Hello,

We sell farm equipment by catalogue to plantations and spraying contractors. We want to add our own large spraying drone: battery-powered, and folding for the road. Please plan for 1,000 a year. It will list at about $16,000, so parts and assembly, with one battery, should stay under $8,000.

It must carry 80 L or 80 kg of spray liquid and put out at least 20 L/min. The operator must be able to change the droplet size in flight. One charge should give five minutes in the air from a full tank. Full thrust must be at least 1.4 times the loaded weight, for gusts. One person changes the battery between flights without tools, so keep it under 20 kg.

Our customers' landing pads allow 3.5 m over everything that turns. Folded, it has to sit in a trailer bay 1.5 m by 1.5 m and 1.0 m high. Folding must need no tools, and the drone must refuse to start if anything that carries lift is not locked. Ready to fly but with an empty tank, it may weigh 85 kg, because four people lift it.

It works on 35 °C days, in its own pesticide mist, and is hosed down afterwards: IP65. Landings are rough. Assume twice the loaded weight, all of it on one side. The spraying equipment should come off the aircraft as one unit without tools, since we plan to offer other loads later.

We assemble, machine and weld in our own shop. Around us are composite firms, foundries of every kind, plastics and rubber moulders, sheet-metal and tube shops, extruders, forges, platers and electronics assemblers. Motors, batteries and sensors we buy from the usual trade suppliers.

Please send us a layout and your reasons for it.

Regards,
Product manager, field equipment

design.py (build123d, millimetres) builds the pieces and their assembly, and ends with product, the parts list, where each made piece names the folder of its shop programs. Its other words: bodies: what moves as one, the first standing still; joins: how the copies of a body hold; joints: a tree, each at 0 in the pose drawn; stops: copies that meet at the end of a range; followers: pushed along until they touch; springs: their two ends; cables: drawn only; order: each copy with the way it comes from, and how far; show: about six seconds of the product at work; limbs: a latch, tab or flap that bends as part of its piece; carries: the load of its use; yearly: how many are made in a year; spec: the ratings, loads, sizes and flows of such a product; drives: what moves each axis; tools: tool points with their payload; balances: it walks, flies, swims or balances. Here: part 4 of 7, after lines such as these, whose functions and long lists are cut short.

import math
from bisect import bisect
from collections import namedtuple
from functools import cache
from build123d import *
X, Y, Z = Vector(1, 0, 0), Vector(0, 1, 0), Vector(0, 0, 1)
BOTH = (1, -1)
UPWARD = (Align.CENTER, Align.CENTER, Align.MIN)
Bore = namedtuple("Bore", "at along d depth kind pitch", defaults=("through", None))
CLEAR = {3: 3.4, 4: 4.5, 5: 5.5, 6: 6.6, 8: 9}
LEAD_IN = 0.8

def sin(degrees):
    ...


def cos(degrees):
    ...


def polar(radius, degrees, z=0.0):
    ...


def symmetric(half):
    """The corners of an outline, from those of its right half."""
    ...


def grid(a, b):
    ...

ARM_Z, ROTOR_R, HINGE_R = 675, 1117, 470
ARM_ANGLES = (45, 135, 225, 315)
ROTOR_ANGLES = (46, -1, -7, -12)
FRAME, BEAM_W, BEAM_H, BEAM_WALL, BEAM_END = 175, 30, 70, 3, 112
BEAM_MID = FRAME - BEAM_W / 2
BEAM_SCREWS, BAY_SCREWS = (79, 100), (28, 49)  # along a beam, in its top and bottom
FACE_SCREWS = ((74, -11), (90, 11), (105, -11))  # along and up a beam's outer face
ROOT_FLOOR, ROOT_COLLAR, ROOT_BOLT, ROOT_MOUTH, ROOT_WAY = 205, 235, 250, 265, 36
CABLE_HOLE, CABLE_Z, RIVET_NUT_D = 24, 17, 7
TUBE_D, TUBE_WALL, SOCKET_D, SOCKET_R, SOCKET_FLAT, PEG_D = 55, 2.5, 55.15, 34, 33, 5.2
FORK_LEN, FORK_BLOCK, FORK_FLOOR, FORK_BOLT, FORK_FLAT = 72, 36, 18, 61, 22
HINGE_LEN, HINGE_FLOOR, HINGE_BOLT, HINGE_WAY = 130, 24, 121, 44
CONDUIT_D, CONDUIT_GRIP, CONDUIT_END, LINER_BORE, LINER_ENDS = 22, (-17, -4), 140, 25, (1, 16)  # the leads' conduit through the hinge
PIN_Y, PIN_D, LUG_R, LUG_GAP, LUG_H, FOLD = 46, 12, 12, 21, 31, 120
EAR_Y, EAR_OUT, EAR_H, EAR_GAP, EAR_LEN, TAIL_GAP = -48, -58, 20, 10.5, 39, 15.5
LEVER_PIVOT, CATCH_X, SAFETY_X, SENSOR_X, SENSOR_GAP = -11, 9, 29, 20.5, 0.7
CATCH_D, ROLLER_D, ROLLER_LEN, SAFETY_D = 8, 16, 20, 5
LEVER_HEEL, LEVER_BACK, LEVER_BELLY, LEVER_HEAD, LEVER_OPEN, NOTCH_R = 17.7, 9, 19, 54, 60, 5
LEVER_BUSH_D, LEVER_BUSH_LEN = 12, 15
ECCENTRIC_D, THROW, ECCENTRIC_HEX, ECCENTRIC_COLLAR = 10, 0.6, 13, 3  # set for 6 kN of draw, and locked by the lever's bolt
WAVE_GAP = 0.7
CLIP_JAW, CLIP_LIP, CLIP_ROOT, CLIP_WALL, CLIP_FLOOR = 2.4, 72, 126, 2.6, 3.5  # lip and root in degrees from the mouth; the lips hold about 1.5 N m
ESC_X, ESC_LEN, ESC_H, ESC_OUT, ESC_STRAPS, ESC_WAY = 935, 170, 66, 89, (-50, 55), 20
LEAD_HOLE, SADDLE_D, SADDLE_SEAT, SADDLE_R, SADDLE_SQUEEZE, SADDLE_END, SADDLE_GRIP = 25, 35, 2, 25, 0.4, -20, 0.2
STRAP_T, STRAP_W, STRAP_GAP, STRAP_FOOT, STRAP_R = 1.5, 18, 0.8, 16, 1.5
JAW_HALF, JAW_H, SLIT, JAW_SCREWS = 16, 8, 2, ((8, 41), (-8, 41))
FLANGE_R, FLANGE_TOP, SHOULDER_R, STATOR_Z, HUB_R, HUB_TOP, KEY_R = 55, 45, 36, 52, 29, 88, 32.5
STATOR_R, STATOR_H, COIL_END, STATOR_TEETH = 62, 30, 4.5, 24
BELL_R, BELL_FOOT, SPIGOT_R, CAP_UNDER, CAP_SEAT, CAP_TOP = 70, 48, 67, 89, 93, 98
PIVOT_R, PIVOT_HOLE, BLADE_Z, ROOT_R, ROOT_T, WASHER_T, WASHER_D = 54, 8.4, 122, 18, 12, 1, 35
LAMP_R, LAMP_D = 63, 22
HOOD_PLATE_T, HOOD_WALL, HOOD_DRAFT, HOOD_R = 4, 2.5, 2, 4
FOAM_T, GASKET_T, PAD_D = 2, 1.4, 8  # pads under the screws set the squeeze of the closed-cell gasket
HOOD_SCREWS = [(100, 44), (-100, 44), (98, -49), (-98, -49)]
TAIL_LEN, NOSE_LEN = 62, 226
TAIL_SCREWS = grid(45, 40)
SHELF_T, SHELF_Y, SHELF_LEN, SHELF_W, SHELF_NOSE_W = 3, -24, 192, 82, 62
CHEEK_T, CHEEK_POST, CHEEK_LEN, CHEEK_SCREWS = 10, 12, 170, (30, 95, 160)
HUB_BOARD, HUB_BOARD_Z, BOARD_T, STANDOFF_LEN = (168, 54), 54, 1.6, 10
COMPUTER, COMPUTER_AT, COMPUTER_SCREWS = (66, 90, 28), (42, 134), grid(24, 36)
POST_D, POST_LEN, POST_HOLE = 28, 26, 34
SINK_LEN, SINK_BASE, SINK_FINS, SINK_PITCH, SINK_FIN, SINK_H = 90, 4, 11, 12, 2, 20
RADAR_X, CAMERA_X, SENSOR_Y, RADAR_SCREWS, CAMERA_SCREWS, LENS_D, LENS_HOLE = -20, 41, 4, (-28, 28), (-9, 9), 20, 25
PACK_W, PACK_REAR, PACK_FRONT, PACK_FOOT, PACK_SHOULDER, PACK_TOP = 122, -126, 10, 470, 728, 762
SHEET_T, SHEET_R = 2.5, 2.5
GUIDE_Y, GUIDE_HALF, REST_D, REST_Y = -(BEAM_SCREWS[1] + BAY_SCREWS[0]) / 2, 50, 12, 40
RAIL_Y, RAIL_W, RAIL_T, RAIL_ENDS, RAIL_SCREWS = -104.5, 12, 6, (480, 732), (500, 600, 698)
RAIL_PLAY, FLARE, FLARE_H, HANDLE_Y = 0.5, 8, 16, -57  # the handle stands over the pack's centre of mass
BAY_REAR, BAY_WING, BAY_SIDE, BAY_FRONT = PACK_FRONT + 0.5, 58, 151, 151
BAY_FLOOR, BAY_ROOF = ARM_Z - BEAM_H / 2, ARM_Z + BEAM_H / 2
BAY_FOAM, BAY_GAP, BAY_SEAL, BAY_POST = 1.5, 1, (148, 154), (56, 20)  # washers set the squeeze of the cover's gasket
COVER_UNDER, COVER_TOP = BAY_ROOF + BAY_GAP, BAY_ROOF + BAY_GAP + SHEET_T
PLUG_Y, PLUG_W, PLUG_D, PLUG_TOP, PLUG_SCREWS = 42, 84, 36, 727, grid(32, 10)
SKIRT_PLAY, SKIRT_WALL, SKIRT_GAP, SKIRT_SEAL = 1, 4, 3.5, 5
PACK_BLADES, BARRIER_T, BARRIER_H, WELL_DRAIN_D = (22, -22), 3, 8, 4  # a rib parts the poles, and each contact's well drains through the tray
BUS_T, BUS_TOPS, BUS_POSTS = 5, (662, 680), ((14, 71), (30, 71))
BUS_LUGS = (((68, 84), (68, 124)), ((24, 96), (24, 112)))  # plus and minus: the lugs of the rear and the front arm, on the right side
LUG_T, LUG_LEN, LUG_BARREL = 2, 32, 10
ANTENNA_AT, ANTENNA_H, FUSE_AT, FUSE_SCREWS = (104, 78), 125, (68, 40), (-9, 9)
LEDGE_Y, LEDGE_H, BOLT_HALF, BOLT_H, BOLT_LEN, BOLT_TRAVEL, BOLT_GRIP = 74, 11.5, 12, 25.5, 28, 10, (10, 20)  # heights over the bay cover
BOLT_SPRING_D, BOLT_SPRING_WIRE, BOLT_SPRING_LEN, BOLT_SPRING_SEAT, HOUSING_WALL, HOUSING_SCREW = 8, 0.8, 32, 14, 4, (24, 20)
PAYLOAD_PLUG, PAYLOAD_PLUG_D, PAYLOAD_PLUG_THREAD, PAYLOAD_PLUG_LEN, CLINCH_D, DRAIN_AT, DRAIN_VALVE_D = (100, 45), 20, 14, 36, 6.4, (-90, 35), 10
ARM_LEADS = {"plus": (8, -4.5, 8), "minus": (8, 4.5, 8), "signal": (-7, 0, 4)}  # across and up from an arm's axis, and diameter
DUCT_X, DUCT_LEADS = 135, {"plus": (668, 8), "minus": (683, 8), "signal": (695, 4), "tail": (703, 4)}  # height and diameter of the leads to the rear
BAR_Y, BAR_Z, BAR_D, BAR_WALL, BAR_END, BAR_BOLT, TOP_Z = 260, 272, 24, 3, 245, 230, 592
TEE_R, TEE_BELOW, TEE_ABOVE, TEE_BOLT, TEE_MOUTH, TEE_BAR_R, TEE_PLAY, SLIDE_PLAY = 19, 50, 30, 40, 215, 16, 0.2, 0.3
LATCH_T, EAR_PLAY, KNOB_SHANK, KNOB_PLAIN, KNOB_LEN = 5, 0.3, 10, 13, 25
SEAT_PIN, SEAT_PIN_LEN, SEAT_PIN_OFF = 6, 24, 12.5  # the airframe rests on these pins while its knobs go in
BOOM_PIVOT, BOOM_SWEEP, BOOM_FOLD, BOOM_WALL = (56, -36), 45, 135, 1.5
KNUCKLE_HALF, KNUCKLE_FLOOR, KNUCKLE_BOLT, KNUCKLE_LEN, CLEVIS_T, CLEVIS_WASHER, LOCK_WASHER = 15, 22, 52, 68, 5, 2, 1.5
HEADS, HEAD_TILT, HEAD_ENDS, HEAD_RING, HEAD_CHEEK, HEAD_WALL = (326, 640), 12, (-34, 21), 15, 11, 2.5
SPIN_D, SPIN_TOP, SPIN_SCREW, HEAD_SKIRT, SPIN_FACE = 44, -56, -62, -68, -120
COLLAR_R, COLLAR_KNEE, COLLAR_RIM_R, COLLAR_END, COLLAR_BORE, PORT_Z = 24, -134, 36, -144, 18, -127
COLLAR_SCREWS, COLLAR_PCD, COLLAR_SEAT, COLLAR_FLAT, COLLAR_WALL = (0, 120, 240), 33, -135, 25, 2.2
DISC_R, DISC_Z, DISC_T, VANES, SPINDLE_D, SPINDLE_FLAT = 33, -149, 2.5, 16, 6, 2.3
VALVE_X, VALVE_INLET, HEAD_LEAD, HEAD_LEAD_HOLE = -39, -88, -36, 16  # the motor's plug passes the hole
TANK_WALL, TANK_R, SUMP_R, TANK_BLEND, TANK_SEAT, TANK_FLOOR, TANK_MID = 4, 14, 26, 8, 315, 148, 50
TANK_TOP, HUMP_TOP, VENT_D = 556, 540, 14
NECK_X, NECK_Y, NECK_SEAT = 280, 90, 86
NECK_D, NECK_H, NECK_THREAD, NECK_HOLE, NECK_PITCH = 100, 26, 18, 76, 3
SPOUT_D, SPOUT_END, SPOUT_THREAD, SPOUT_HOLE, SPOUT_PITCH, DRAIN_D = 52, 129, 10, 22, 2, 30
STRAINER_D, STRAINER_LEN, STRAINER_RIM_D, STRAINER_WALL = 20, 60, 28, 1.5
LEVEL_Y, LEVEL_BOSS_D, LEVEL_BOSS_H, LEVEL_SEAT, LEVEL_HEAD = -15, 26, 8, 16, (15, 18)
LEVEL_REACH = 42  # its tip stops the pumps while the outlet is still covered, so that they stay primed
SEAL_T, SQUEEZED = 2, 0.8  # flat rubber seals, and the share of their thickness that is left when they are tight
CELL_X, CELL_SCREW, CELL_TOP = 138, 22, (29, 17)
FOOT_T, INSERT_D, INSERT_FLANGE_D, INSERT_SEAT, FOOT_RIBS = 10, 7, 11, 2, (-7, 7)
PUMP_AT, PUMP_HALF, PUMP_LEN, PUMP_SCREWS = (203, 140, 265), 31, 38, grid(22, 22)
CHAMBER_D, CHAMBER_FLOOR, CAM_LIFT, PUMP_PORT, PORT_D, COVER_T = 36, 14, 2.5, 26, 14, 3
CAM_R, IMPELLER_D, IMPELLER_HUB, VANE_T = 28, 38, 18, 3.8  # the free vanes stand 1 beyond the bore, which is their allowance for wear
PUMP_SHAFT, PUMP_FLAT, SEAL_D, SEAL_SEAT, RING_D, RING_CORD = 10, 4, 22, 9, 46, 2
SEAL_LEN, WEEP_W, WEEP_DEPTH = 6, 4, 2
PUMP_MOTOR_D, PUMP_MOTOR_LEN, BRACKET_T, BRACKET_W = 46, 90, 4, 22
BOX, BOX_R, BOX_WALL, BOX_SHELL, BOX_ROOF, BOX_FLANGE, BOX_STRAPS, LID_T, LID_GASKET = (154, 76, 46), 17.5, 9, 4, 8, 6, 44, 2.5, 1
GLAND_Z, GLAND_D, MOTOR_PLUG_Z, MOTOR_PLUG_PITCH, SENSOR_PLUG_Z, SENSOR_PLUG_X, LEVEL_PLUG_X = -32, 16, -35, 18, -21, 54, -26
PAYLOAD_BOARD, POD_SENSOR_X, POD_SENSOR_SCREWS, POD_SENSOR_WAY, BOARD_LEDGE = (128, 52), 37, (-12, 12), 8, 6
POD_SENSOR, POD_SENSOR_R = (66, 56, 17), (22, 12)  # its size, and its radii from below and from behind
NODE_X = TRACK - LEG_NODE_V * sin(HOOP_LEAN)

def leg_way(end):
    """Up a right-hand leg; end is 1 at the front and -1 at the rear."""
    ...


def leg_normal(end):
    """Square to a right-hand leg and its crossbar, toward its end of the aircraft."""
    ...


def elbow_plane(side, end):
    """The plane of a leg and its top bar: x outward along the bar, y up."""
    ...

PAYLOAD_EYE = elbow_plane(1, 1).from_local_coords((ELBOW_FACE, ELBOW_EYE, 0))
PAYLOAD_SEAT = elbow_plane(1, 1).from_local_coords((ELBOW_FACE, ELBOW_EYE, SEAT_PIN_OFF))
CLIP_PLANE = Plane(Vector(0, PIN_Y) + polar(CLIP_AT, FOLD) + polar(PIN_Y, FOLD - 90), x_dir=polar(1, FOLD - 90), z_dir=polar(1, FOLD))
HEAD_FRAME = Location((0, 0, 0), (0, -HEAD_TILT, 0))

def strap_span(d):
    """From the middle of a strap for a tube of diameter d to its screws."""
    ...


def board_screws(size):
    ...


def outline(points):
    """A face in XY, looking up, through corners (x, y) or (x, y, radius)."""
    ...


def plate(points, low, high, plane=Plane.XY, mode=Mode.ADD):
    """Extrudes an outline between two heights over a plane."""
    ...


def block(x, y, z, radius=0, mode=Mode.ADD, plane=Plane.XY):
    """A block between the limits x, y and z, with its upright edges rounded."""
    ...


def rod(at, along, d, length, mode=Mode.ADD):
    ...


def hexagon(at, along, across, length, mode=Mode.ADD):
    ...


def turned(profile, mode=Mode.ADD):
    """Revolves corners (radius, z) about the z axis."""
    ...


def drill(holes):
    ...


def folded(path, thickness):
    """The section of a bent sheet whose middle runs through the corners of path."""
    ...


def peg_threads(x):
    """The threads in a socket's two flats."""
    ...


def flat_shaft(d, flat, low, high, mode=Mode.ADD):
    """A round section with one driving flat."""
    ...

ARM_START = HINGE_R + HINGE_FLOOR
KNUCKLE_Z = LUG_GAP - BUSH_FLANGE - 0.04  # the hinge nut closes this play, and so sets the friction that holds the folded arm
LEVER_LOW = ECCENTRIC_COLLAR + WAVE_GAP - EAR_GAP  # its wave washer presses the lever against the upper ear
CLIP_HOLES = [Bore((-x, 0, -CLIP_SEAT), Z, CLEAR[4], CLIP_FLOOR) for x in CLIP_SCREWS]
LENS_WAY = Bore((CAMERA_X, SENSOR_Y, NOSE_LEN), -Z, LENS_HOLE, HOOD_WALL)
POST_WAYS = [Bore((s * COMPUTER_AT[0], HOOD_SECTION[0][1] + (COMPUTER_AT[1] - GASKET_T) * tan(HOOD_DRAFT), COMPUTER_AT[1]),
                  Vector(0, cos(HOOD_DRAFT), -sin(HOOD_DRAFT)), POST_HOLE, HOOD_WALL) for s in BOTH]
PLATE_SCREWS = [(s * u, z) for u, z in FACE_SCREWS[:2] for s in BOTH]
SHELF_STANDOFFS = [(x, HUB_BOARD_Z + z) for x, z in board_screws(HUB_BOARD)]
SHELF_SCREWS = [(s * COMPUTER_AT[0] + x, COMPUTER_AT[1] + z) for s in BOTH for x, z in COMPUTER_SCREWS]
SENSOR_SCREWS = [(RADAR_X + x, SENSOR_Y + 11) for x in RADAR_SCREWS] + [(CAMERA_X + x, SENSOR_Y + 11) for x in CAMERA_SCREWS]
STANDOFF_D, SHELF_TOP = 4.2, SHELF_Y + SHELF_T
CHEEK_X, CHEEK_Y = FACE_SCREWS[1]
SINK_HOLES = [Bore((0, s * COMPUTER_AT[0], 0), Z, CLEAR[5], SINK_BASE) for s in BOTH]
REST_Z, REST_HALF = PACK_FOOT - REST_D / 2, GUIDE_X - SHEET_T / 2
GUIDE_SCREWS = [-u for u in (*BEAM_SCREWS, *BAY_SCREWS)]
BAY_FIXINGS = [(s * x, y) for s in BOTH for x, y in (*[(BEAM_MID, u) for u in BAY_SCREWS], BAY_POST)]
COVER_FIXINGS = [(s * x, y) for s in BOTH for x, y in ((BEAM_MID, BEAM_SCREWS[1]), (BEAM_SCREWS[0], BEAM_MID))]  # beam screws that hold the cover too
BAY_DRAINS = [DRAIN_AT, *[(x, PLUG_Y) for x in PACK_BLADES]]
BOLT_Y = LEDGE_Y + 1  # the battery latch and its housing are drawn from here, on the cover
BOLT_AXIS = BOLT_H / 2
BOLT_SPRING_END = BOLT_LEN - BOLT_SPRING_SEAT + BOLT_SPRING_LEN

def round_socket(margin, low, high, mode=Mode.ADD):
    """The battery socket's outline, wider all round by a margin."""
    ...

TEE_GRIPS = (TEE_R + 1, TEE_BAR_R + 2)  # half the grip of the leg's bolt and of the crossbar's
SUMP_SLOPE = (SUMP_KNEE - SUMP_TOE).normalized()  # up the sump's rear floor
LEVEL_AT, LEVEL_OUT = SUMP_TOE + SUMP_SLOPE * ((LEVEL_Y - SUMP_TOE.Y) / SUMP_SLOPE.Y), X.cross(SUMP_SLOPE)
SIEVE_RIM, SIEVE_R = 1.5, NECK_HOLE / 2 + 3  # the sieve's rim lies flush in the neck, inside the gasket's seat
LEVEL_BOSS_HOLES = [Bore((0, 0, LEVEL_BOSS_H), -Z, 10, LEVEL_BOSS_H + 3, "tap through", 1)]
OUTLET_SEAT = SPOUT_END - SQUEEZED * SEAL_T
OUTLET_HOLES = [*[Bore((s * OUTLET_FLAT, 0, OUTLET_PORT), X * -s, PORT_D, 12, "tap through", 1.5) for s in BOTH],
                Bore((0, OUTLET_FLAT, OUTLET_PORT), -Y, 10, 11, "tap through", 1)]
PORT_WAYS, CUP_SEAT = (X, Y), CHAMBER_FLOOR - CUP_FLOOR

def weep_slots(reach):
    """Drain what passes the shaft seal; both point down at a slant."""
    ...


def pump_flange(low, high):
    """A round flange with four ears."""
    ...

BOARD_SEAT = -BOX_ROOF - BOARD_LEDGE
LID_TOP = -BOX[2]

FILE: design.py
@cache
def make_magnet_ring():
    top = STATOR_Z + STATOR_H
    with BuildPart() as ring:
        turned([(SPIGOT_R, BELL_FOOT), (BELL_R, BELL_FOOT), (BELL_R, CAP_SEAT), (SPIGOT_R, CAP_SEAT), (SPIGOT_R, top), (STATOR_R + 0.7, top),
                (STATOR_R + 0.7, STATOR_Z), (SPIGOT_R, STATOR_Z)])
    return ring.part


ESC_THREADS = [Bore((x, -TUBE_D / 2, s * strap_span(TUBE_D)), -Y, 4, 8, "tap through") for x in ESC_STRAPS for s in BOTH]


@cache
def make_motor_controller():
    """Lies against the arm's right side; its leads leave through its back into the tube."""
    half, back = ESC_LEN / 2, -TUBE_D / 2
    section = symmetric([(ESC_H / 2, back), (ESC_H / 2, 12 - ESC_OUT, 3), (ESC_H / 2 - 4, 8 - ESC_OUT)])
    with BuildPart() as case:
        for ends in ((-half, -32), (-26, half)):
            plate([(p[1], p[0], *p[2:]) for p in section], *ends, Plane.YZ)
        block((-32, -26), (16 - ESC_OUT, back), (6 - ESC_H / 2, ESC_H / 2 - 6))
        for k in range(-3, 4):
            block((-22, half - 4), (-ESC_OUT, 9 - ESC_OUT), (8 * k - 1.2, 8 * k + 1.2))
        block((4 - half, -36), (3 - ESC_OUT, 9 - ESC_OUT), (-22, 22))
        for x in ESC_STRAPS:
            plate([(x + a, b, 4) for a, b in ((-9, -44), (9, -44), (9, 44), (-9, 44))], -back, 8 - back, Plane.XZ)
        rod((ESC_WAY, back, 0), -Y, SADDLE_D + 2, SADDLE_SEAT, Mode.SUBTRACT)
        drill(ESC_THREADS)
    return case.part


@cache
def make_lamp():
    with BuildPart() as lamp:
        turned([(0, -9), (LAMP_D / 2, -9), (LAMP_D / 2, 0), (15, 0), (15, 1.5), (9, 4, 10), (0, 4)])
    return lamp.part


@cache
def make_safety_pin():
    with BuildPart() as pin:
        turned([(0, -2 * EAR_H - 6), (SAFETY_D / 2 - 0.6, -2 * EAR_H - 6), (SAFETY_D / 2, -2 * EAR_H - 5), (SAFETY_D / 2, 0), (5, 0), (4, 8), (8, 12), (8, 15),
                (5, 16), (0, 16)])
    return pin.part


@cache
def make_plain_sensor(d, inside, body_d, outside):
    """A threaded probe: the thread points down from z = 0, the body stands on it."""
    with BuildPart() as sensor:
        rod((0, 0, 0), -Z, d, inside)
        rod((0, 0, 0), Z, body_d, outside)
    return sensor.part


SENSOR_FACE = -EAR_Y - LEVER_BACK - SENSOR_GAP - SOCKET_R


@cache
def make_latch_sensor():
    """Its thread sets its gap to the shut lever, and its nut locks it."""
    with BuildPart() as sensor:
        rod((0, 0, -14), Z, 5, 14 + SENSOR_FACE)
        hexagon((0, 0, 0), Z, 7, 2.5)
    return sensor.part


@cache
def make_knob_screw():
    with BuildPart() as knob:
        turned([(0, -KNOB_LEN), (4, -KNOB_LEN), (4, -KNOB_PLAIN), (KNOB_SHANK / 2, 1 - KNOB_PLAIN), (KNOB_SHANK / 2, 0), (8, 0), (8, 10), (16, 14), (16, 22), (9, 24),
                (0, 24)])
        with PolarLocations(19, 5):
            Cylinder(7, 30, align=UPWARD, mode=Mode.SUBTRACT)
    return knob.part


def barrier(play, mode=Mode.ADD):
    """The rib between the socket's poles, or with play its groove in the pack."""
    x, y = BARRIER_T / 2 + play, PLUG_D / 2 - 1 + play
    block((-x, x), (PLUG_Y - y, PLUG_Y + y), (PLUG_TOP - 2, PLUG_TOP - 2 + BARRIER_H + play), mode=mode)

@cache
def make_battery():
    w, skirt, foot = PACK_W, SKIRT_PLAY + SKIRT_WALL, COVER_TOP + SKIRT_GAP
    nose = PLUG_Y + PLUG_D / 2 + skirt
    with BuildPart() as pack:
        plate(symmetric([(w - 4, PACK_FOOT), (w, PACK_FOOT + 4), (w, PACK_SHOULDER), (w - 45, PACK_TOP)]), -PACK_FRONT, -PACK_REAR, Plane.XZ)
        plate(symmetric([(w + 1, PACK_REAR + 6), (w + 1, PACK_FRONT), ]) + [(6 - w, PACK_REAR), (w - 6, PACK_REAR)], PACK_FOOT, PACK_TOP, mode=Mode.INTERSECT)
        for k in range(-6, 7):
            block((15 * k - 2.5, 15 * k + 2.5), (PACK_REAR, PACK_REAR + 4), (PACK_FOOT + 20, PACK_SHOULDER - 30), mode=Mode.SUBTRACT)
        block((-PLUG_W / 2 - skirt, PLUG_W / 2 + skirt), (PACK_FRONT - 10, nose), (foot, PACK_TOP - 10), 4 + skirt)
        block((-BOLT_HALF - 2, BOLT_HALF + 2), (nose - 2, LEDGE_Y), (foot, COVER_TOP + LEDGE_H), 2)
        round_socket(SKIRT_PLAY, foot, PLUG_TOP, Mode.SUBTRACT)
        barrier(SKIRT_PLAY, Mode.SUBTRACT)
        for s in BOTH:  # grooves for the rails, flared at the foot
            mouth, groove = (symmetric([(RAIL_T + play, -RAIL_W / 2 - play), (RAIL_T + play, RAIL_W / 2 + play)]) for play in (RAIL_PLAY + FLARE, RAIL_PLAY))
            loft([Pos(s * w, RAIL_Y, z) * outline(section) for z, section in ((PACK_FOOT, mouth), (PACK_FOOT + FLARE_H, groove), (PACK_TOP, groove))],
                 ruled=True, mode=Mode.SUBTRACT)
        for x in PACK_BLADES:
            block((x - 1.5, x + 1.5), (PLUG_Y - 10, PLUG_Y + 10), (PLUG_TOP - 21, PLUG_TOP))
            with BuildSketch(Plane((x, PLUG_Y, PLUG_TOP - 21), x_dir=X, z_dir=-Z)):
                Rectangle(3, 20)
            extrude(amount=4, taper=15)
        plate(folded([(-58, PACK_TOP - 1), (-58, PACK_TOP + 30, 16), (58, PACK_TOP + 30, 16), (58, PACK_TOP - 1)], 10), -HANDLE_Y - 12, 12 - HANDLE_Y, Plane.XZ)
    return pack.part


SOCKET_THREADS = [Bore((x, PLUG_Y + y, BAY_FLOOR), Z, 4, 10, "tap through") for x, y in PLUG_SCREWS]
WELL_DRAINS = [Bore((x, PLUG_Y, BAY_FLOOR), Z, WELL_DRAIN_D, PLUG_TOP - 26 - BAY_FLOOR) for x in PACK_BLADES]
CONTACT_THREADS = [[Bore((s * x, y, top - BUS_T), -Z, 6, 12, "tap through") for x, y in BUS_POSTS] for s, top in zip(BOTH, BUS_TOPS)]


def contact_body(pole, mode=Mode.ADD):
    """The jaw for a blade of the pack, and the post for its bus bar."""
    s, x, top = BOTH[pole], PACK_BLADES[pole], BUS_TOPS[pole] - BUS_T
    block(sorted((s * 6, s * 38)), (PLUG_Y + 12, 80), (top - 14, top), mode=mode)
    block((x - 6, x + 6), (PLUG_Y - 12, PLUG_Y + 14), (top - 6, PLUG_TOP - 6), mode=mode)


@cache
def make_socket_contact(pole):
    x = PACK_BLADES[pole]
    with BuildPart() as contact:
        contact_body(pole)
        block((x - 1.8, x + 1.5), (PLUG_Y - 11, PLUG_Y + 11), (PLUG_TOP - 27, PLUG_TOP), mode=Mode.SUBTRACT)  # its sprung louvres are left out
        drill([*CONTACT_THREADS[pole], WELL_DRAINS[pole]])
    return contact.part


@cache
def make_battery_socket():
    """It is dead while the pack is out. What falls into its wells then runs out through the two valves on which it is pressed."""
    with BuildPart() as socket:
        round_socket(0, BAY_FLOOR, PLUG_TOP - 2)
        chamfer(socket.edges().group_by(Axis.Z)[-1], LEAD_IN)
        barrier(0)
        for pole, (s, top, x) in enumerate(zip(BOTH, BUS_TOPS, PACK_BLADES)):
            block(sorted((s * 4, s * 40)), (PLUG_Y, 80), (BAY_FLOOR, top - BUS_T - 2))
            contact_body(pole, Mode.SUBTRACT)
            block((x - 3.5, x + 3.5), (PLUG_Y - 12, PLUG_Y + 12), (PLUG_TOP - 6, PLUG_TOP), mode=Mode.SUBTRACT)
        drill([*SOCKET_THREADS, *WELL_DRAINS, *[hole._replace(d=DRAIN_VALVE_D + 2.5, depth=4.5) for hole in WELL_DRAINS]])
    return socket.part


@cache
def make_duct_grommet():
    """Grips the leads where they leave the power bay; its middle is on their line."""
    with BuildPart() as grommet:
        block((PACK_W - DUCT_X, FRAME - BEAM_W - DUCT_X), (-5, 5), (BAY_FLOOR, BAY_ROOF))
        drill([Bore((0, -5, z), Y, d + 0.1, 10) for z, d in DUCT_LEADS.values()])
    return grommet.part


NOSE_SLOTS = [*[(polar(8, 36 * k), d) for k, d in enumerate((4, 4, 2.5, 2.5, 4, 4, 3, 3, 2.5, 4))],
              (X * 2.5, 2.5), (X * -2, 4)]  # place and diameter of each lead into the nose
TAIL_SLOTS = [(X * (s * 4), 4) for s in BOTH]


def round_grommet(hole, low, high, slots):
    """Seals and grips the leads where they pass a hole."""
    with BuildPart() as grommet:
        rod((0, 0, low), Z, hole + 0.6, high - low)
        drill([Bore(at + Z * low, Z, d, high - low) for at, d in slots])
    return grommet.part


@cache
def make_nose_grommet():
    return round_grommet(CABLE_HOLE, -HOOD_PLATE_T - BEAM_W - 1, SHELF_T + 1, NOSE_SLOTS)


@cache
def make_tail_grommet():
    return round_grommet(CABLE_HOLE, -20, 0, TAIL_SLOTS)


@cache
def make_root_grommet():
    """Shuts the power bay against a front arm; z = 0 is the floor of the tube's socket."""
    return round_grommet(ROOT_WAY, -10, 0, [(Vector(y, z), d) for y, z, d in ARM_LEADS.values()])


@cache
def make_root_ring():
    """Covers the edge of a rear root's way, in which the leads turn into the arm."""
    return round_grommet(ROOT_WAY, -10, 0, [(Vector(), ROOT_WAY - 5)])


@cache
def make_hinge_grommet():
    return round_grommet(HINGE_WAY, *CONDUIT_GRIP, [(Vector(), CONDUIT_D)])


@cache
def make_hood_grommet(hole, d):
    """Seals the lens or a heat post in the hood, and steadies the shelf's free end; z = 0 is the hood's outer face."""
    r, bore = hole / 2 + 0.3, d / 2 - 0.3
    with BuildPart() as grommet:
        turned([(bore + 0.6, -6), (r - 0.6, -6), (r + 0.6, -HOOD_WALL - 0.2), (r, -HOOD_WALL - 0.2), (r, 0), (r + 2.5, 0), (r + 2, 1.5), (bore, 1.5),
                (bore, -4)])
    return grommet.part


FUSE_H, FUSE_THREADS = 32, [Bore((0, y, 0), Z, 4, 9, "tap through") for y in FUSE_SCREWS]


@cache
def make_fuse_holder():
    with BuildPart() as holder:
        block((-13, 13), (-15, 15), (0, FUSE_H), 3)
        drill(FUSE_THREADS)
    return holder.part


BRANCH_T, BRANCH_END = 1, Vector(20, 0, 3.7)


@cache
def make_branch_lug():
    with BuildPart() as lug:
        plate([(-5.5, -5.5, 5.5), (11, -5.5, 3), (11, 5.5, 3), (-5.5, 5.5, 5.5)], 0, BRANCH_T)
        rod(BRANCH_END, -X, 7, 12)
        rod((0, 0, 0), Z, 6.4, BRANCH_T, Mode.SUBTRACT)
    return lug.part


@cache
def make_cable_lug():
    with BuildPart() as lug:
        plate([(-6, -6, 6), (14, -6), (14, 6), (-6, 6, 6)], 0, LUG_T)
        rod((12, 0, LUG_BARREL / 2 + 0.2), X, LUG_BARREL, LUG_LEN - 12)
        rod((0, 0, 0), Z, 5.3, LUG_T, Mode.SUBTRACT)
    return lug.part


@cache
def make_antenna():
    with BuildPart() as antenna:
        turned([(0, -11), (6, -11), (6, 0), (20, 0), (20, 12), (17, 16), (16, ANTENNA_H, 5), (0, ANTENNA_H)])
    return antenna.part


def case_threads(places, d):
    return [Bore((x, y, 0), Z, d, 7.5, "tap through") for x, y in places]


COMPUTER_THREADS = case_threads(COMPUTER_SCREWS, 4) + case_threads([(0, 0)], 5)
RADAR_THREADS, CAMERA_THREADS = (case_threads([(x, 11) for x in places], 4) for places in (RADAR_SCREWS, CAMERA_SCREWS))
TAIL_THREADS, POD_SENSOR_THREADS = case_threads(TAIL_SCREWS, 4), case_threads([(x, 0) for x in POD_SENSOR_SCREWS], 3)


@cache
def make_computer(fin_pitch):
    """A finned case whose flat base is its cold plate; it is screwed hard on the shelf, over thermal paste."""
    w, d, h = COMPUTER
    with BuildPart() as case:
        block((-w / 2, w / 2), (-d / 2, d / 2), (0, h - 7), 4)
        with Locations((0, 0, h - 7)), GridLocations(fin_pitch, 1, int((w - 6) / fin_pitch) + 1, 1):
            Box(1.6, d - 16, 7, align=UPWARD)
        drill(COMPUTER_THREADS)
    return case.part


@cache
def make_front_radar():
    with BuildPart() as radar:
        block((-38, 38), (-20, 18), (0, 18), 5)
        drill(RADAR_THREADS)
    return radar.part


@cache
def make_camera():
    with BuildPart() as camera:
        block((-16, 16), (-16, 17), (0, 20), 4)
        rod((0, 0, 0), Z, LENS_D, NOSE_LEN - SHELF_LEN + 1)
        drill(CAMERA_THREADS)
    return camera.part


@cache
def make_tail_module():
    with BuildPart() as module:
        block((-52, 52), (-45, 45), (0, 9), 5)
        block((-56, 56), (-28, 32), (0, 36), 8)
        drill(TAIL_THREADS)
    return module.part


@cache
def make_down_sensor(lenses):
    """Looks down from under the payload hub."""
    w, d, h = POD_SENSOR
    with BuildPart() as sensor:
        block((-w / 2, w / 2), (-d / 2, d / 2), (0, h), POD_SENSOR_R[0])
        fillet(sensor.edges().group_by(Axis.Z)[-1], POD_SENSOR_R[1])
        for x, y in grid(8, 7)[:lenses]:
            rod((x, y, h - 2), Z, 11, 3.5)
        drill(POD_SENSOR_THREADS)
    return sensor.part


CELL_H, CELL_PLATE = TANK_SEAT - BAR_Z, 6
CELL_THREADS = [Bore((0, s * strap_span(BAR_D), BAR_D / 2), Z, 4, 8, "tap through") for s in BOTH]


@cache
def make_load_cell():
    """Sits on a crossbar, whose axis is its x axis, and carries the tank."""
    top = CELL_H - FOOT_T
    with BuildPart() as cell:
        block((-17, 17), (-28, 28), (BAR_D / 2, BAR_D / 2 + 10), 5)
        rod((0, 0, BAR_D / 2), Z, 28, top - BAR_D / 2)
        block((-CELL_TOP[0], CELL_TOP[0]), (-CELL_TOP[1], CELL_TOP[1]), (top - CELL_PLATE, top), 6)
        drill(CELL_THREADS + [Bore((s * CELL_SCREW, 0, top), -Z, CLEAR[5], CELL_PLATE) for s in BOTH])
    return cell.part


def push_in_valve(hole, wall, head_r, head):
    """A rubber valve that snaps into a wall, whose outer face is z = 0; its lips are left out"""
    r = hole / 2 + 0.25
    with BuildPart() as valve:
        turned([(r - 3, -wall - 5), (r - 1, -wall - 5), (r + 0.8, -wall - 0.2), (r, -wall - 0.2), (r, 0), (head_r, 0), (head_r, head, 0.4 * head), (r - 3, head)])
    return valve.part


@cache
def make_breather():
    return push_in_valve(VENT_D, TANK_WALL, 12, 7)


@cache
def make_bay_drain():
    return push_in_valve(DRAIN_VALVE_D, SHEET_T, 8, 3)


@cache
def make_drain_cock():
    """Drawn shut; its inside is left out"""
    with BuildPart() as cock:
        rod((0, 0, 0), -Z, 10, 9)
        hexagon((0, 0, 0), Z, 14, 4)
        rod((0, 0, 4), Z, 14, 16)
        rod((0, 0, 20), Z, 9, 12)
        rod((0, 0, 12), X, 8, 11)
        block((11, 15), (-3, 3), (2, 26))
    return cock.part


@cache
def make_sieve():
    r = NECK_HOLE / 2 - 0.5
    with BuildPart() as sieve:
        turned([(0, -70), (r - 8, -70), (r, -SIEVE_RIM), (SIEVE_R, -SIEVE_RIM), (SIEVE_R, 0), (r - 1, 0), (r - 9, -69), (0, -69)])
        with Locations((0, 0, -70)), GridLocations(12, 12, 4, 4):
            Cylinder(3, 1, align=UPWARD, mode=Mode.SUBTRACT)
    return sieve.part


@cache
def make_strainer():
    """Stands up through the spout; its rim lies inside the outlet's gasket, and comes out with the outlet. The gauze in its windows is left out"""
    r, rim = STRAINER_D / 2, SPOUT_END - OUTLET_SEAT
    with BuildPart() as strainer:
        turned([(r - STRAINER_WALL, 0), (STRAINER_RIM_D / 2, 0), (STRAINER_RIM_D / 2, rim), (r, rim), (r, STRAINER_LEN), (0, STRAINER_LEN),
                (0, STRAINER_LEN - STRAINER_WALL), (r - STRAINER_WALL, STRAINER_LEN - STRAINER_WALL)])
        with Locations((0, 0, 4)), PolarLocations(r, 4):
            Box(r / 2 + 2, r, STRAINER_LEN - 8, align=UPWARD, mode=Mode.SUBTRACT)
    return strainer.part


@cache
def make_level_sensor():
    """Its lead leaves the side of its head."""
    with BuildPart() as sensor:
        add(make_plain_sensor(10, LEVEL_BOSS_HOLES[0].depth, *LEVEL_HEAD))
        turned([(0, -LEVEL_REACH), (4, 4 - LEVEL_REACH), (4, 0), (0, 0)])
    return sensor.part


BARB_D, BARB_BORE, PORT_THREAD, HOSE_D = 12.5, 9, 10, 16
ELBOW_RISE, ELBOW_REACH, BARB_LEN, METER_LEN, METER_D, METER_PICKUP = 14, 40, 30, 48, 26, (18, 0, 15)


@cache
def make_hose_fitting(rise, reach, body_d):
    """Screws into a port at z = 0; its barb points along x, or straight on if it has no rise."""
    with BuildPart() as fitting:
        rod((0, 0, 0), -Z, PORT_D, PORT_THREAD)
        hexagon((0, 0, 0), Z, 17, 5)
        if rise:
            rod((0, 0, 5), Z, body_d, rise + 4)
        start, way = (Vector(0, 0, rise), X) if rise else (Vector(), Z)
        rod(start, way, BARB_D, reach)
        rod(start + way * (reach - 14), way, HOSE_D + 2, 6)  # its hose clip
        rod((0, 0, -PORT_THREAD), Z, BARB_BORE + 0.4, PORT_THREAD + rise + 5 * bool(rise), Mode.SUBTRACT)
        rod(start, way, BARB_BORE, reach, Mode.SUBTRACT)
    return fitting.part


@cache
def make_hose_elbow():
    with BuildPart() as elbow:
        add(make_hose_fitting(ELBOW_RISE, ELBOW_REACH, 18))
        hexagon((0, 0, ELBOW_RISE), -X, 8, 14)  # its bleed screw
        rod((0, 0, ELBOW_RISE), X, BARB_BORE, ELBOW_REACH, Mode.SUBTRACT)
        rod((0, 0, 0), Z, BARB_BORE + 0.4, ELBOW_RISE + 5, Mode.SUBTRACT)
    return elbow.part


@cache
def make_flow_meter():
    """Its turbine is left out"""
    r = METER_D / 2
    with BuildPart() as meter:
        add(make_hose_fitting(0, METER_LEN, 0))
        turned([(BARB_BORE / 2 + 1, 5), (r, 5, 3), (r, 25, 5), (BARB_BORE / 2 + 1, 26)])
        rod(METER_PICKUP, -X, 12, 8)
    return meter.part


PUMP_FLANGE = 10
PUMP_THREADS = [Bore((x, y, 0), -Z, 4, PUMP_FLANGE, "tap through") for x, y in PUMP_SCREWS]


@cache
def make_pump_motor():
    """Its spigot backs the shaft seal against the pressure."""
    r, spigot = PUMP_MOTOR_D / 2, SEAL_SEAT - SEAL_LEN
    with BuildPart() as motor:
        turned([(0, -PUMP_MOTOR_LEN), (8, -PUMP_MOTOR_LEN), (8, 2 - PUMP_MOTOR_LEN), (r - 2, 2 - PUMP_MOTOR_LEN), (r + 1, 5 - PUMP_MOTOR_LEN),
                (r + 1, 20 - PUMP_MOTOR_LEN), (r, 20 - PUMP_MOTOR_LEN),
                (r, 0), (SEAL_D / 2 - 0.05, 0), (SEAL_D / 2 - 0.05, spigot), (8, spigot), (8, 0), (0, 0)])
        weep_slots(SEAL_D / 2)
        pump_flange(-PUMP_FLANGE, 0)
        rod((0, 0, 0), -Z, PUMP_SHAFT + 0.06, 30, Mode.SUBTRACT)
        drill(PUMP_THREADS)
    return motor.part


@cache
def make_pump_shaft():
    with BuildPart() as shaft:
        rod((0, 0, -30), Z, PUMP_SHAFT, 30 + CHAMBER_FLOOR)
        flat_shaft(PUMP_SHAFT, PUMP_FLAT, CHAMBER_FLOOR, PUMP_LEN - 3)
    return shaft.part


@cache
def make_impeller():
    low, high = CHAMBER_FLOOR + 0.05, PUMP_LEN - 0.05
    with BuildPart() as impeller:
        rod((0, 0, low), Z, IMPELLER_HUB, high - low)
        with BuildSketch(Plane.XY.offset(low)):
            with PolarLocations(IMPELLER_D / 4 + 3, 8, start_angle=22.5):  # one vane always stands on the cam between the ports
                SlotOverall(IMPELLER_D / 2 - 6, VANE_T)
        extrude(amount=high - low)
        flat_shaft(PUMP_SHAFT + 0.04, PUMP_FLAT + 0.02, low, high, Mode.SUBTRACT)
    return impeller.part


SUPPLY_D, SENSOR_LEAD_D, SPIN_LEAD_D = 10, 4, 5
INLINE_D, INLINE_LEN, INLINE_CONTACTS = 18, 28, 12


@cache
def make_gland():
    with BuildPart() as gland:
        rod((0, 0, 0), -Z, GLAND_D, BOX_WALL)
        hexagon((0, 0, 0), Z, 19, 4)
        turned([(0, 4), (9, 4), (9, 12), (7.5, 15), (0, 15)])
        rod((0, 0, -BOX_WALL), Z, SUPPLY_D, BOX_WALL + 15, Mode.SUBTRACT)
    return gland.part


@cache
def make_panel_plug(d, body_d, length):
    """A sealed panel socket, with the plug of its lead in it."""
    r = body_d / 2
    with BuildPart() as plug:
        rod((0, 0, 0), -Z, d, BOX_WALL)
        hexagon((0, 0, 0), Z, body_d, 3)
        turned([(0, 3), (d / 2, 3), (d / 2, 5), (r, 5), (r, length / 2), (r - 1, length / 2), (r - 1.5, length - 5), (3.5, length), (0, length)])
    return plug.part


@cache
def make_lead_sleeve(bore, d, length, contacts=0):
    """A ferrite on a lead, or a plug and socket whose contacts join two leads; its middle is z = 0."""
    half = [(bore / 2, length / 2), (d / 2 - 2, length / 2), (d / 2, length / 4)]
    with BuildPart() as sleeve:
        turned([*half, *[(r, -z) for r, z in reversed(half)]])
        if contacts:
            Cylinder(d / 4, contacts)
    return sleeve.part


SPIN_THREADS = [*[Bore(polar(COLLAR_PCD / 2, a, SPIN_FACE), Z, 3, 7, "tap through") for a in COLLAR_SCREWS],
                *[Bore((0, s * SPIN_D / 2, SPIN_SCREW), Y * -s, 3, 7, "tap through") for s in BOTH]]
SPINDLE_THREADS = [Bore((0, 0, DISC_Z), Z, 3, 8, "tap through")]


@cache
def make_atomizer_motor():
    with BuildPart() as motor:
        rod((0, 0, SPIN_TOP), -Z, SPIN_D, SPIN_TOP - SPIN_FACE)
        rod((0, 0, SPIN_FACE), -Z, COLLAR_BORE - 0.1, 2)
        rod((0, 0, SPIN_FACE - 2), Z, SPINDLE_D + 0.06, 42, Mode.SUBTRACT)
        drill(SPIN_THREADS)
    return motor.part


@cache
def make_atomizer_spindle():
    with BuildPart() as spindle:
        rod((0, 0, DISC_Z), Z, SPINDLE_D, SPIN_FACE + 40 - DISC_Z)
        block((SPINDLE_FLAT, SPINDLE_D), (-SPINDLE_D, SPINDLE_D), (DISC_Z, DISC_Z + 9), mode=Mode.SUBTRACT)
        drill(SPINDLE_THREADS)
    return spindle.part


VALVE_BARB, VALVE_IN, VALVE_ON, VALVE_BRANCH = Vector(-cos(55), 0, sin(55)), Vector(VALVE_X, 0, VALVE_INLET), Vector(VALVE_X, 0, VALVE_INLET - 14), 24
LINK_BARB, LINK_BORE, LINK_HOSE = 8.4, 6.4, 11


@cache
def make_valve(branch):
    """Shuts the feed when the pump stops. branch: the side (1, -1) on which an inner valve passes the liquid on; 0 for an outer one."""
    inlet, (way, barb, bore) = VALVE_IN, (VALVE_BARB, BARB_D, BARB_BORE) if branch else (Z, LINK_BARB, LINK_BORE)
    with BuildPart() as valve:
        rod((VALVE_X, 0, PORT_Z - 6), Z, 20, 68 if branch else 56)
        rod((VALVE_X, 0, PORT_Z), X, 11, -VALVE_X - COLLAR_FLAT)
        rod((-COLLAR_FLAT, 0, PORT_Z), X, 8, 12)
        rod(inlet, way, barb, BARB_LEN)
        if branch:
            rod(VALVE_ON, Y * branch, LINK_BARB, VALVE_BRANCH)
            rod(VALVE_ON, Y * branch, LINK_BORE, VALVE_BRANCH, Mode.SUBTRACT)
        rod(inlet, way, bore, BARB_LEN, Mode.SUBTRACT)
        rod(inlet + Z * 6, -Z, 10, VALVE_INLET - PORT_Z + 9, Mode.SUBTRACT)
        rod((VALVE_X, 0, PORT_Z), X, 5, 30, Mode.SUBTRACT)
    return valve.part


@cache
def make_tube_plug():
    bore = BAR_D / 2 - BOOM_WALL
    with BuildPart() as plug:
        turned([(0, -8), (bore - 0.5, -8), (bore + 0.2, -6), (bore + 0.2, 0), (BAR_D / 2, 0), (BAR_D / 2, 3, 2), (0, 3)])
    return plug.part


# ---------------------------------------------------------------- places of all copies


def seat(at, out, x=None):
    """The place of a screw, nut or fitting that bears at a point and stands out along a direction."""
    return Plane(at, x_dir=x, z_dir=out).location


def each(frames, *places):
    """The places, or else the origin, in each of the frames."""
    return [frame * place for frame in frames for place in places or [Location()]]


def point(frame, *at):
    return (frame * Pos(*at)).position


def way_in(frame, way):
    return point(frame, way) - frame.position


def bolted(name, frames, *joints):
    """Places of bolts and their nuts; a joint is its middle, the way the head looks, and half the grip."""
    return {f"{name} bolt": each(frames, *[seat(Vector(at) + way * half, way) for at, way, half in joints]),
            f"{name} nut": each(frames, *[seat(Vector(at) - way * half, -way) for at, way, half in joints])}


WORLD = [Location()]
ARMS = [Location((0, 0, ARM_Z), (0, 0, a)) for a in ARM_ANGLES]
HINGES, MOTORS, CONTROLLERS = (each(ARMS, Pos(r, 0, 0)) for r in (HINGE_R, ROTOR_R, ESC_X))
ROTORS = [Location(m.position, (0, 0, a)) for m, a in zip(MOTORS, ROTOR_ANGLES)]
BLADE_PIVOTS = [Rot(0, 0, a) * Pos(PIVOT_R, 0, BLADE_Z) for a in (0, 180)]
CROSS_BEAMS, SIDE_BEAMS = ([Rot(0, 0, a) * Pos(0, BEAM_MID, ARM_Z) for a in angles] for angles in ((0, 180), (-90, 90)))
NOSE, TAIL = HOODS = [seat((0, s * (FRAME + HOOD_PLATE_T), ARM_Z), Y * s, X * -s) for s in BOTH]
GUIDES = [Location((0, GUIDE_Y, 0), (0, 0, a)) for a in (0, 180)]
RAILS = [seat((s * REST_HALF, RAIL_Y, 0), X * -s, Y * -s) for s in BOTH]
LUGS = [Location((s * x, y, top), (0, 0, 90 - 90 * s)) for top, lugs in zip(BUS_TOPS, BUS_LUGS) for s in BOTH for x, y in lugs]
BRANCH_LUGS = [Location((s * BUS_POSTS[1][0], BUS_POSTS[1][1], top), (0, 0, 90 - 90 * s)) for s, top in zip(BOTH, BUS_TOPS)]
FUSE_HOLDER = Pos(*FUSE_AT, BAY_FLOOR)
HUB_BOARD_AT = NOSE * seat((0, SHELF_Y + STANDOFF_LEN, HUB_BOARD_Z), Y, X)
COMPUTERS = [NOSE * seat((s * COMPUTER_AT[0], SHELF_TOP, COMPUTER_AT[1]), Y, X) for s in BOTH]
HEAT_SINK = NOSE * seat((0, SHELF_Y - POST_LEN, COMPUTER_AT[1]), -Y, Z)
BOLT = Pos(0, BOLT_Y, COVER_TOP)
ANTENNAS = [Pos(s * ANTENNA_AT[0], ANTENNA_AT[1], COVER_TOP) for s in BOTH]
LEGS = grid(1, 1)  # side, end
ELBOWS = [elbow_plane(*leg).location for leg in LEGS]
NODES = [Pos(side * NODE_X, end * BAR_Y, BAR_Z) for side, end in LEGS]
CRADLES = [Location((s * (NODE_X + BOOM_PIVOT[0]), BAR_Y, BAR_Z), (0, 0, 90 - 90 * s)) for s in BOTH]
CELLS = [Pos(side * CELL_X, end * BAR_Y, BAR_Z) for end, side in LEGS]
PUMPS = [seat((s * PUMP_AT[0], *PUMP_AT[1:]), Y, X - Z) for s in BOTH]  # both ports point down at a slant
PUMP_BRACKETS = [Pos(s * PUMP_AT[0], BAR_Y, BAR_Z) for s in BOTH]
HUB_BOX = Pos(0, -BAR_Y, BAR_Z - BAR_D / 2)
PAYLOAD_BOARD_AT = HUB_BOX * seat((0, 0, BOARD_SEAT), -Z, -X)
UNDER_BAR, OVER_BAR = seat((0, 0, 0), X, Y), seat((0, 0, 0), X, -Y)
BAR_STRAPS = each(CELLS + PUMP_BRACKETS, UNDER_BAR) + each([Pos(s * BOX_STRAPS, -BAR_Y, BAR_Z) for s in BOTH], OVER_BAR)
CONTROLLER_STRAPS = each(CONTROLLERS, *[seat((x, 0, 0), X, Z) for x in ESC_STRAPS])
NECKS = [Pos(s * NECK_X, NECK_Y, TANK_TOP + NECK_H) for s in BOTH]
SPOUT = Pos(0, TANK_MID, 0)
LEVEL_SENSOR = seat(LEVEL_AT + LEVEL_OUT * LEVEL_BOSS_H, LEVEL_OUT, SUMP_SLOPE)
BOOMS = [Location((s * (NODE_X + BOOM_PIVOT[0]), BOOM_PIVOT[1] - BAR_Y, BAR_Z), (0, 0, s * (90 - BOOM_SWEEP) - 90)) for s in BOTH]
ATOMIZERS = each(BOOMS, *[Pos(x, 0, 0) * HEAD_FRAME for x in HEADS])
PUMP_OUTLETS, PUMP_INLETS = ([seat(point(at, way * PUMP_HALF + Z * PUMP_PORT), way_in(at, way), -Y) for at, way in zip(PUMPS, PORT_WAYS[::s])] for s in BOTH)
POD_SENSORS = [HUB_BOX * seat((s * POD_SENSOR_X, 0, LID_TOP - LID_T - SQUEEZED * LID_GASKET), -Z, X) for s in BOTH]
LINK_ANGLE, VALVE_SWIVEL, LEG_TIES = -25, 8, (90, 210)
OUTER_VALVES = [at * Pos(0, 0, PORT_Z) * Rot(-s * VALVE_SWIVEL, 0, 0) * Pos(0, 0, -PORT_Z) for at, s in zip(ATOMIZERS[1::2], BOTH)]
OUTLET_BARBS = each([SPOUT], *[seat(hole.at, -hole.along) for hole in OUTLET_HOLES[:2]])
# The sensors' leads under the sump; plugs and ferrites sit in the middle of their straights
LEVEL_WAY = [Vector(p) for p in ((-38, -190, 214), (-46, -158, 190), (-4, -92, 168), (0, -50, 150))]
METER_WAYS = [[Vector(s * x, y, z) for x, y, z in ((104, -200, 233), (126, -180, 221), (128, -10, 216), (96, 50, 186), (96, 100, 186))] for s in BOTH]


def strap_screws(straps, d):
    return each(straps, *[seat((s * strap_span(d), d / 2 - STRAP_GAP - STRAP_T, 0), -Y) for s in BOTH])


def pegs(frames, x):
    return each(frames, *[seat(hole.at, -hole.along) for hole in peg_threads(x)])


def on_lead(start, end):
    return seat((start + end) / 2, end - start)


def leg_joint(side, end):
    flip = Vector(side, 1, 1)
    at, way = (Vector(*(a * b for a, b in zip(v, flip))) for v in (Vector(NODE_X, end * BAR_Y, BAR_Z) - leg_way(end) * TEE_BOLT, leg_normal(end)))
    return at, way, TEE_GRIPS[0]


PLACES = {
    # frame
    "Root block": ARMS, "Cross beam": CROSS_BEAMS, "Side beam": SIDE_BEAMS,
    "Beam screw": [seat(at + Z * (up * BEAM_H / 2), Z * up) for beam_at in CROSS_BEAMS + SIDE_BEAMS for s in BOTH for u in BEAM_SCREWS for up in BOTH
                   for at in [point(beam_at, s * u, 0, 0)]
                   if not (up > 0 and (-BEAM_END < at.Y < 0 or (round(at.X), round(at.Y)) in COVER_FIXINGS))] + [Pos(x, y, COVER_TOP) for x, y in COVER_FIXINGS],
    "Beam nut": [seat((s * BEAM_MID, end * u, ARM_Z + up * BEAM_H / 2), Z * up) for s in BOTH for end, up in ((1, 1), (1, -1), (-1, 1)) for u in BAY_SCREWS],
    "Battery rest": [Pos(0, GUIDE_Y + s * REST_Y, REST_Z) for s in BOTH],
    "Rest screw": each(GUIDES, *[seat((REST_HALF + SHEET_T, s * REST_Y, REST_Z), X) for s in BOTH]),
    "Battery rail": RAILS, "Rail screw": each(RAILS, *[seat((0, z, -SHEET_T), -Z) for z in RAIL_SCREWS]),
    "Battery guide": GUIDES, "Guide screw": each(GUIDES, *[Pos(BEAM_MID, y - GUIDE_Y, BAY_ROOF + SHEET_T) for y in GUIDE_SCREWS]),
    "Payload latch": [seat((side * (FRAME + LATCH_T * (side != end)), 0, ARM_Z), X * end, Y * end) for side, end in LEGS],
    "Latch plate screw": [seat((side * (FRAME + LATCH_T), end * u, ARM_Z + z), X * side) for side, end in LEGS for u, z in FACE_SCREWS],
    **{name: [seat((side * (FRAME + LATCH_T + out), end * PAYLOAD_EYE.Y, PAYLOAD_EYE.Z), X * side) for side, end in LEGS]
       for name, out in (("Payload washer", 0), ("Payload screw", LOCK_WASHER))},
    "Seat pin": [seat((side * (FRAME + LATCH_T - SEAT_PIN_LEN), end * PAYLOAD_SEAT.Y, PAYLOAD_SEAT.Z), X * side) for side, end in LEGS],
    # power bay
    "Bay tray": WORLD, "Bay cover": [Pos(0, 0, COVER_UNDER)], "Battery socket": WORLD, "Plus contact": WORLD, "Minus contact": WORLD, "Battery": WORLD,
    "Duct grommet": [Location((s * DUCT_X, BAY_REAR + 5, 0), (0, 0, 90 - 90 * s)) for s in BOTH],
    **{name: each(arms, seat((ROOT_FLOOR, 0, 0), X, Y)) for name, arms in (("Root grommet", ARMS[:2]), ("Root ring", ARMS[2:]))},
    "Bay drain": [seat((*at, BAY_FLOOR - SHEET_T), -Z) for at in BAY_DRAINS], "Bay gasket": [Pos(0, 0, BAY_ROOF)],
    "Bay post": [Pos(s * BAY_POST[0], BAY_POST[1], BAY_FLOOR) for s in BOTH], "Bay spacer": [Pos(x, y, BAY_ROOF) for x, y in BAY_FIXINGS + COVER_FIXINGS],
    "Socket seal": [Pos(0, 0, COVER_TOP)], "Bus bar": [Pos(0, 0, BUS_TOPS[0])], "Return bar": [Pos(0, 0, BUS_TOPS[1])],
    "Cable lug": LUGS, "Lug screw": each(LUGS, Pos(0, 0, LUG_T)),
    "Bay screw": [seat((x, y, z), Z * up) for z, up in ((BAY_FLOOR - SHEET_T, -1), (COVER_TOP, 1)) for x, y in BAY_FIXINGS],
    "Socket screw": [seat((x, PLUG_Y + y, BAY_FLOOR - SHEET_T), -Z) for x, y in PLUG_SCREWS],
    "Terminal screw": [Pos(s * x, y, top + k * BRANCH_T) for s, top in zip(BOTH, BUS_TOPS) for k, (x, y) in enumerate(BUS_POSTS)],
    "Branch lug": BRANCH_LUGS, "Fuse holder": [FUSE_HOLDER], "Fuse screw": [FUSE_HOLDER * seat((0, y, -SHEET_T), -Z) for y in FUSE_SCREWS],

    "Payload connector": [seat((*PAYLOAD_PLUG, BAY_FLOOR - SHEET_T), -Z)], "Connector nut": [Pos(*PAYLOAD_PLUG, BAY_FLOOR)],
    "Antenna": ANTENNAS, "Antenna nut": each(ANTENNAS, seat((0, 0, -SHEET_T), -Z)),
    "Battery latch": [BOLT], "Latch housing": [BOLT], "Button spring": [BOLT * seat((0, BOLT_SPRING_END, BOLT_AXIS), -Y)],
    **{name: [BOLT * seat((s * HOUSING_SCREW[0], HOUSING_SCREW[1], z), Z * up) for s in BOTH]
       for name, z, up in (("Button screw", HOUSING_WALL, 1), ("Button nut", -SHEET_T, -1))},
    # hoods and avionics
    "Nose plate": [NOSE], "Tail plate": [TAIL], "Nose hood": [NOSE], "Tail hood": [TAIL], "Hood gasket": HOODS, "Nose shelf": [NOSE],
    "Nose grommet": [NOSE * Pos(0, CABLE_Z, 0)], "Tail grommet": [TAIL * Pos(0, CABLE_Z, 0)], "Lens grommet": [NOSE * Pos(LENS_WAY.at)],
    "Post grommet": [NOSE * seat(hole.at, -hole.along) for hole in POST_WAYS], "Heat sink": [HEAT_SINK],
    "Heat post": [HEAT_SINK * seat(hole.at, -Z) for hole in SINK_HOLES], "Sink screw": [HEAT_SINK * Pos(hole.at) * Pos(0, 0, SINK_BASE) for hole in SINK_HOLES],
    "Hood plate screw": each([NOSE], *[Pos(x, y, SHELF_T) for x, y in PLATE_SCREWS[:2]]) + each([TAIL], *[Pos(x, y, 0) for x, y in PLATE_SCREWS]),
    "Shelf cheek": [NOSE * Pos(s * CHEEK_X, 0, 0) for s in BOTH], "Cheek screw": [NOSE * Pos(s * CHEEK_X, CHEEK_Y, CHEEK_POST) for s in BOTH],
    "Shelf screw": [NOSE * seat((s * CHEEK_X, SHELF_Y, z), -Y) for s in BOTH for z in CHEEK_SCREWS],
    "Hood screw": each(HOODS, *[Pos(x, y, GASKET_T + HOOD_WALL) for x, y in HOOD_SCREWS]),
    "Hub board": [HUB_BOARD_AT], "Payload board": [PAYLOAD_BOARD_AT],
    "Shelf standoff": [NOSE * seat((x, SHELF_Y, z), Y) for x, z in SHELF_STANDOFFS],
    "Board screw": [at * Pos(x, y, BOARD_T) for at, size in ((HUB_BOARD_AT, HUB_BOARD), (PAYLOAD_BOARD_AT, PAYLOAD_BOARD)) for x, y in board_screws(size)],
    "Flight controller": COMPUTERS[:1], "Vision computer": COMPUTERS[1:], "Avionics screw": [NOSE * seat((x, SHELF_Y, z), -Y) for x, z in SHELF_SCREWS],
    "Front radar": [NOSE * Pos(RADAR_X, SENSOR_Y, SHELF_LEN)], "Vision camera": [NOSE * Pos(CAMERA_X, SENSOR_Y, SHELF_LEN)],
    "Sensor screw": [NOSE * seat((x, y, SHELF_LEN - SHELF_T), -Z) for x, y in SENSOR_SCREWS],
    "Tail module": [TAIL], "Tail screw": [TAIL * seat((x, y, -HOOD_PLATE_T), -Z) for x, y in TAIL_SCREWS],
    # arms
    "Stub tube": each(ARMS, Pos(ROOT_FLOOR, 0, 0)), "Arm tube": each(ARMS, Pos(ARM_START, 0, 0)), "Hinge fork": HINGES, "Hinge tongue": HINGES,
    "Root bolt": pegs(ARMS, ROOT_BOLT), "Fork bolt": pegs(HINGES, -FORK_BOLT), "Tongue bolt": pegs(HINGES, HINGE_BOLT),
    "Hinge grommet": each(HINGES, seat((0, 0, 0), X)), "Way liner": each(HINGES, seat((0, 0, 0), X)),
    "Hinge bush": each(HINGES, *[seat((0, PIN_Y, up * KNUCKLE_Z), Z * up) for up in BOTH]), "Hinge pin": each(HINGES, Pos(0, PIN_Y, 0)),
    "Hinge washer": each(HINGES, seat((0, PIN_Y, -LUG_H), -Z)), "Hinge nut": each(HINGES, seat((0, PIN_Y, -LUG_H - 2), -Z)),
    "Latch lever": each(HINGES, Pos(LEVER_PIVOT, EAR_Y, 0)), "Lever bush": each(HINGES, Pos(LEVER_PIVOT, EAR_Y, (LEVER_LOW + EAR_GAP - LEVER_BUSH_LEN) / 2)),
    "Lever spring": each(HINGES, Pos(LEVER_PIVOT, EAR_Y, LEVER_LOW - WAVE_GAP)), "Lever eccentric": each(HINGES, Pos(LEVER_PIVOT, EAR_Y + THROW, 0)),
    **bolted("Lever", HINGES, ((LEVER_PIVOT, EAR_Y + THROW, 0), Z, EAR_H)), "Catch roller": each(HINGES, Pos(CATCH_X, EAR_Y, -EAR_GAP)),
    "Catch pin": each(HINGES, Pos(CATCH_X, EAR_Y, -EAR_H)), "Safety pin": each(HINGES, Pos(SAFETY_X, EAR_Y, EAR_H)),
    "Latch sensor": each(HINGES, seat((SENSOR_X, -SOCKET_R, 0), -Y)),
    "Arm clip": each(HINGES, CLIP_PLANE.location), "Clip screw": each(HINGES, *[CLIP_PLANE.location * Pos(hole.at) * Pos(0, 0, CLIP_FLOOR) for hole in CLIP_HOLES]),
    "Motor controller": CONTROLLERS, "Controller strap": CONTROLLER_STRAPS, "Controller screw": strap_screws(CONTROLLER_STRAPS, TUBE_D),
    "Lead saddle": each(CONTROLLERS, Pos(ESC_WAY, 0, 0)),
    # motors and rotors
    **dict.fromkeys(("Motor mount", "Motor pod", "Motor guard", "Stator carrier", "Stator", "Bearing cover"), MOTORS),
    "Jaw screw": each(MOTORS, *[seat((x, y, -JAW_H), -Z) for x, y in JAW_SCREWS]),
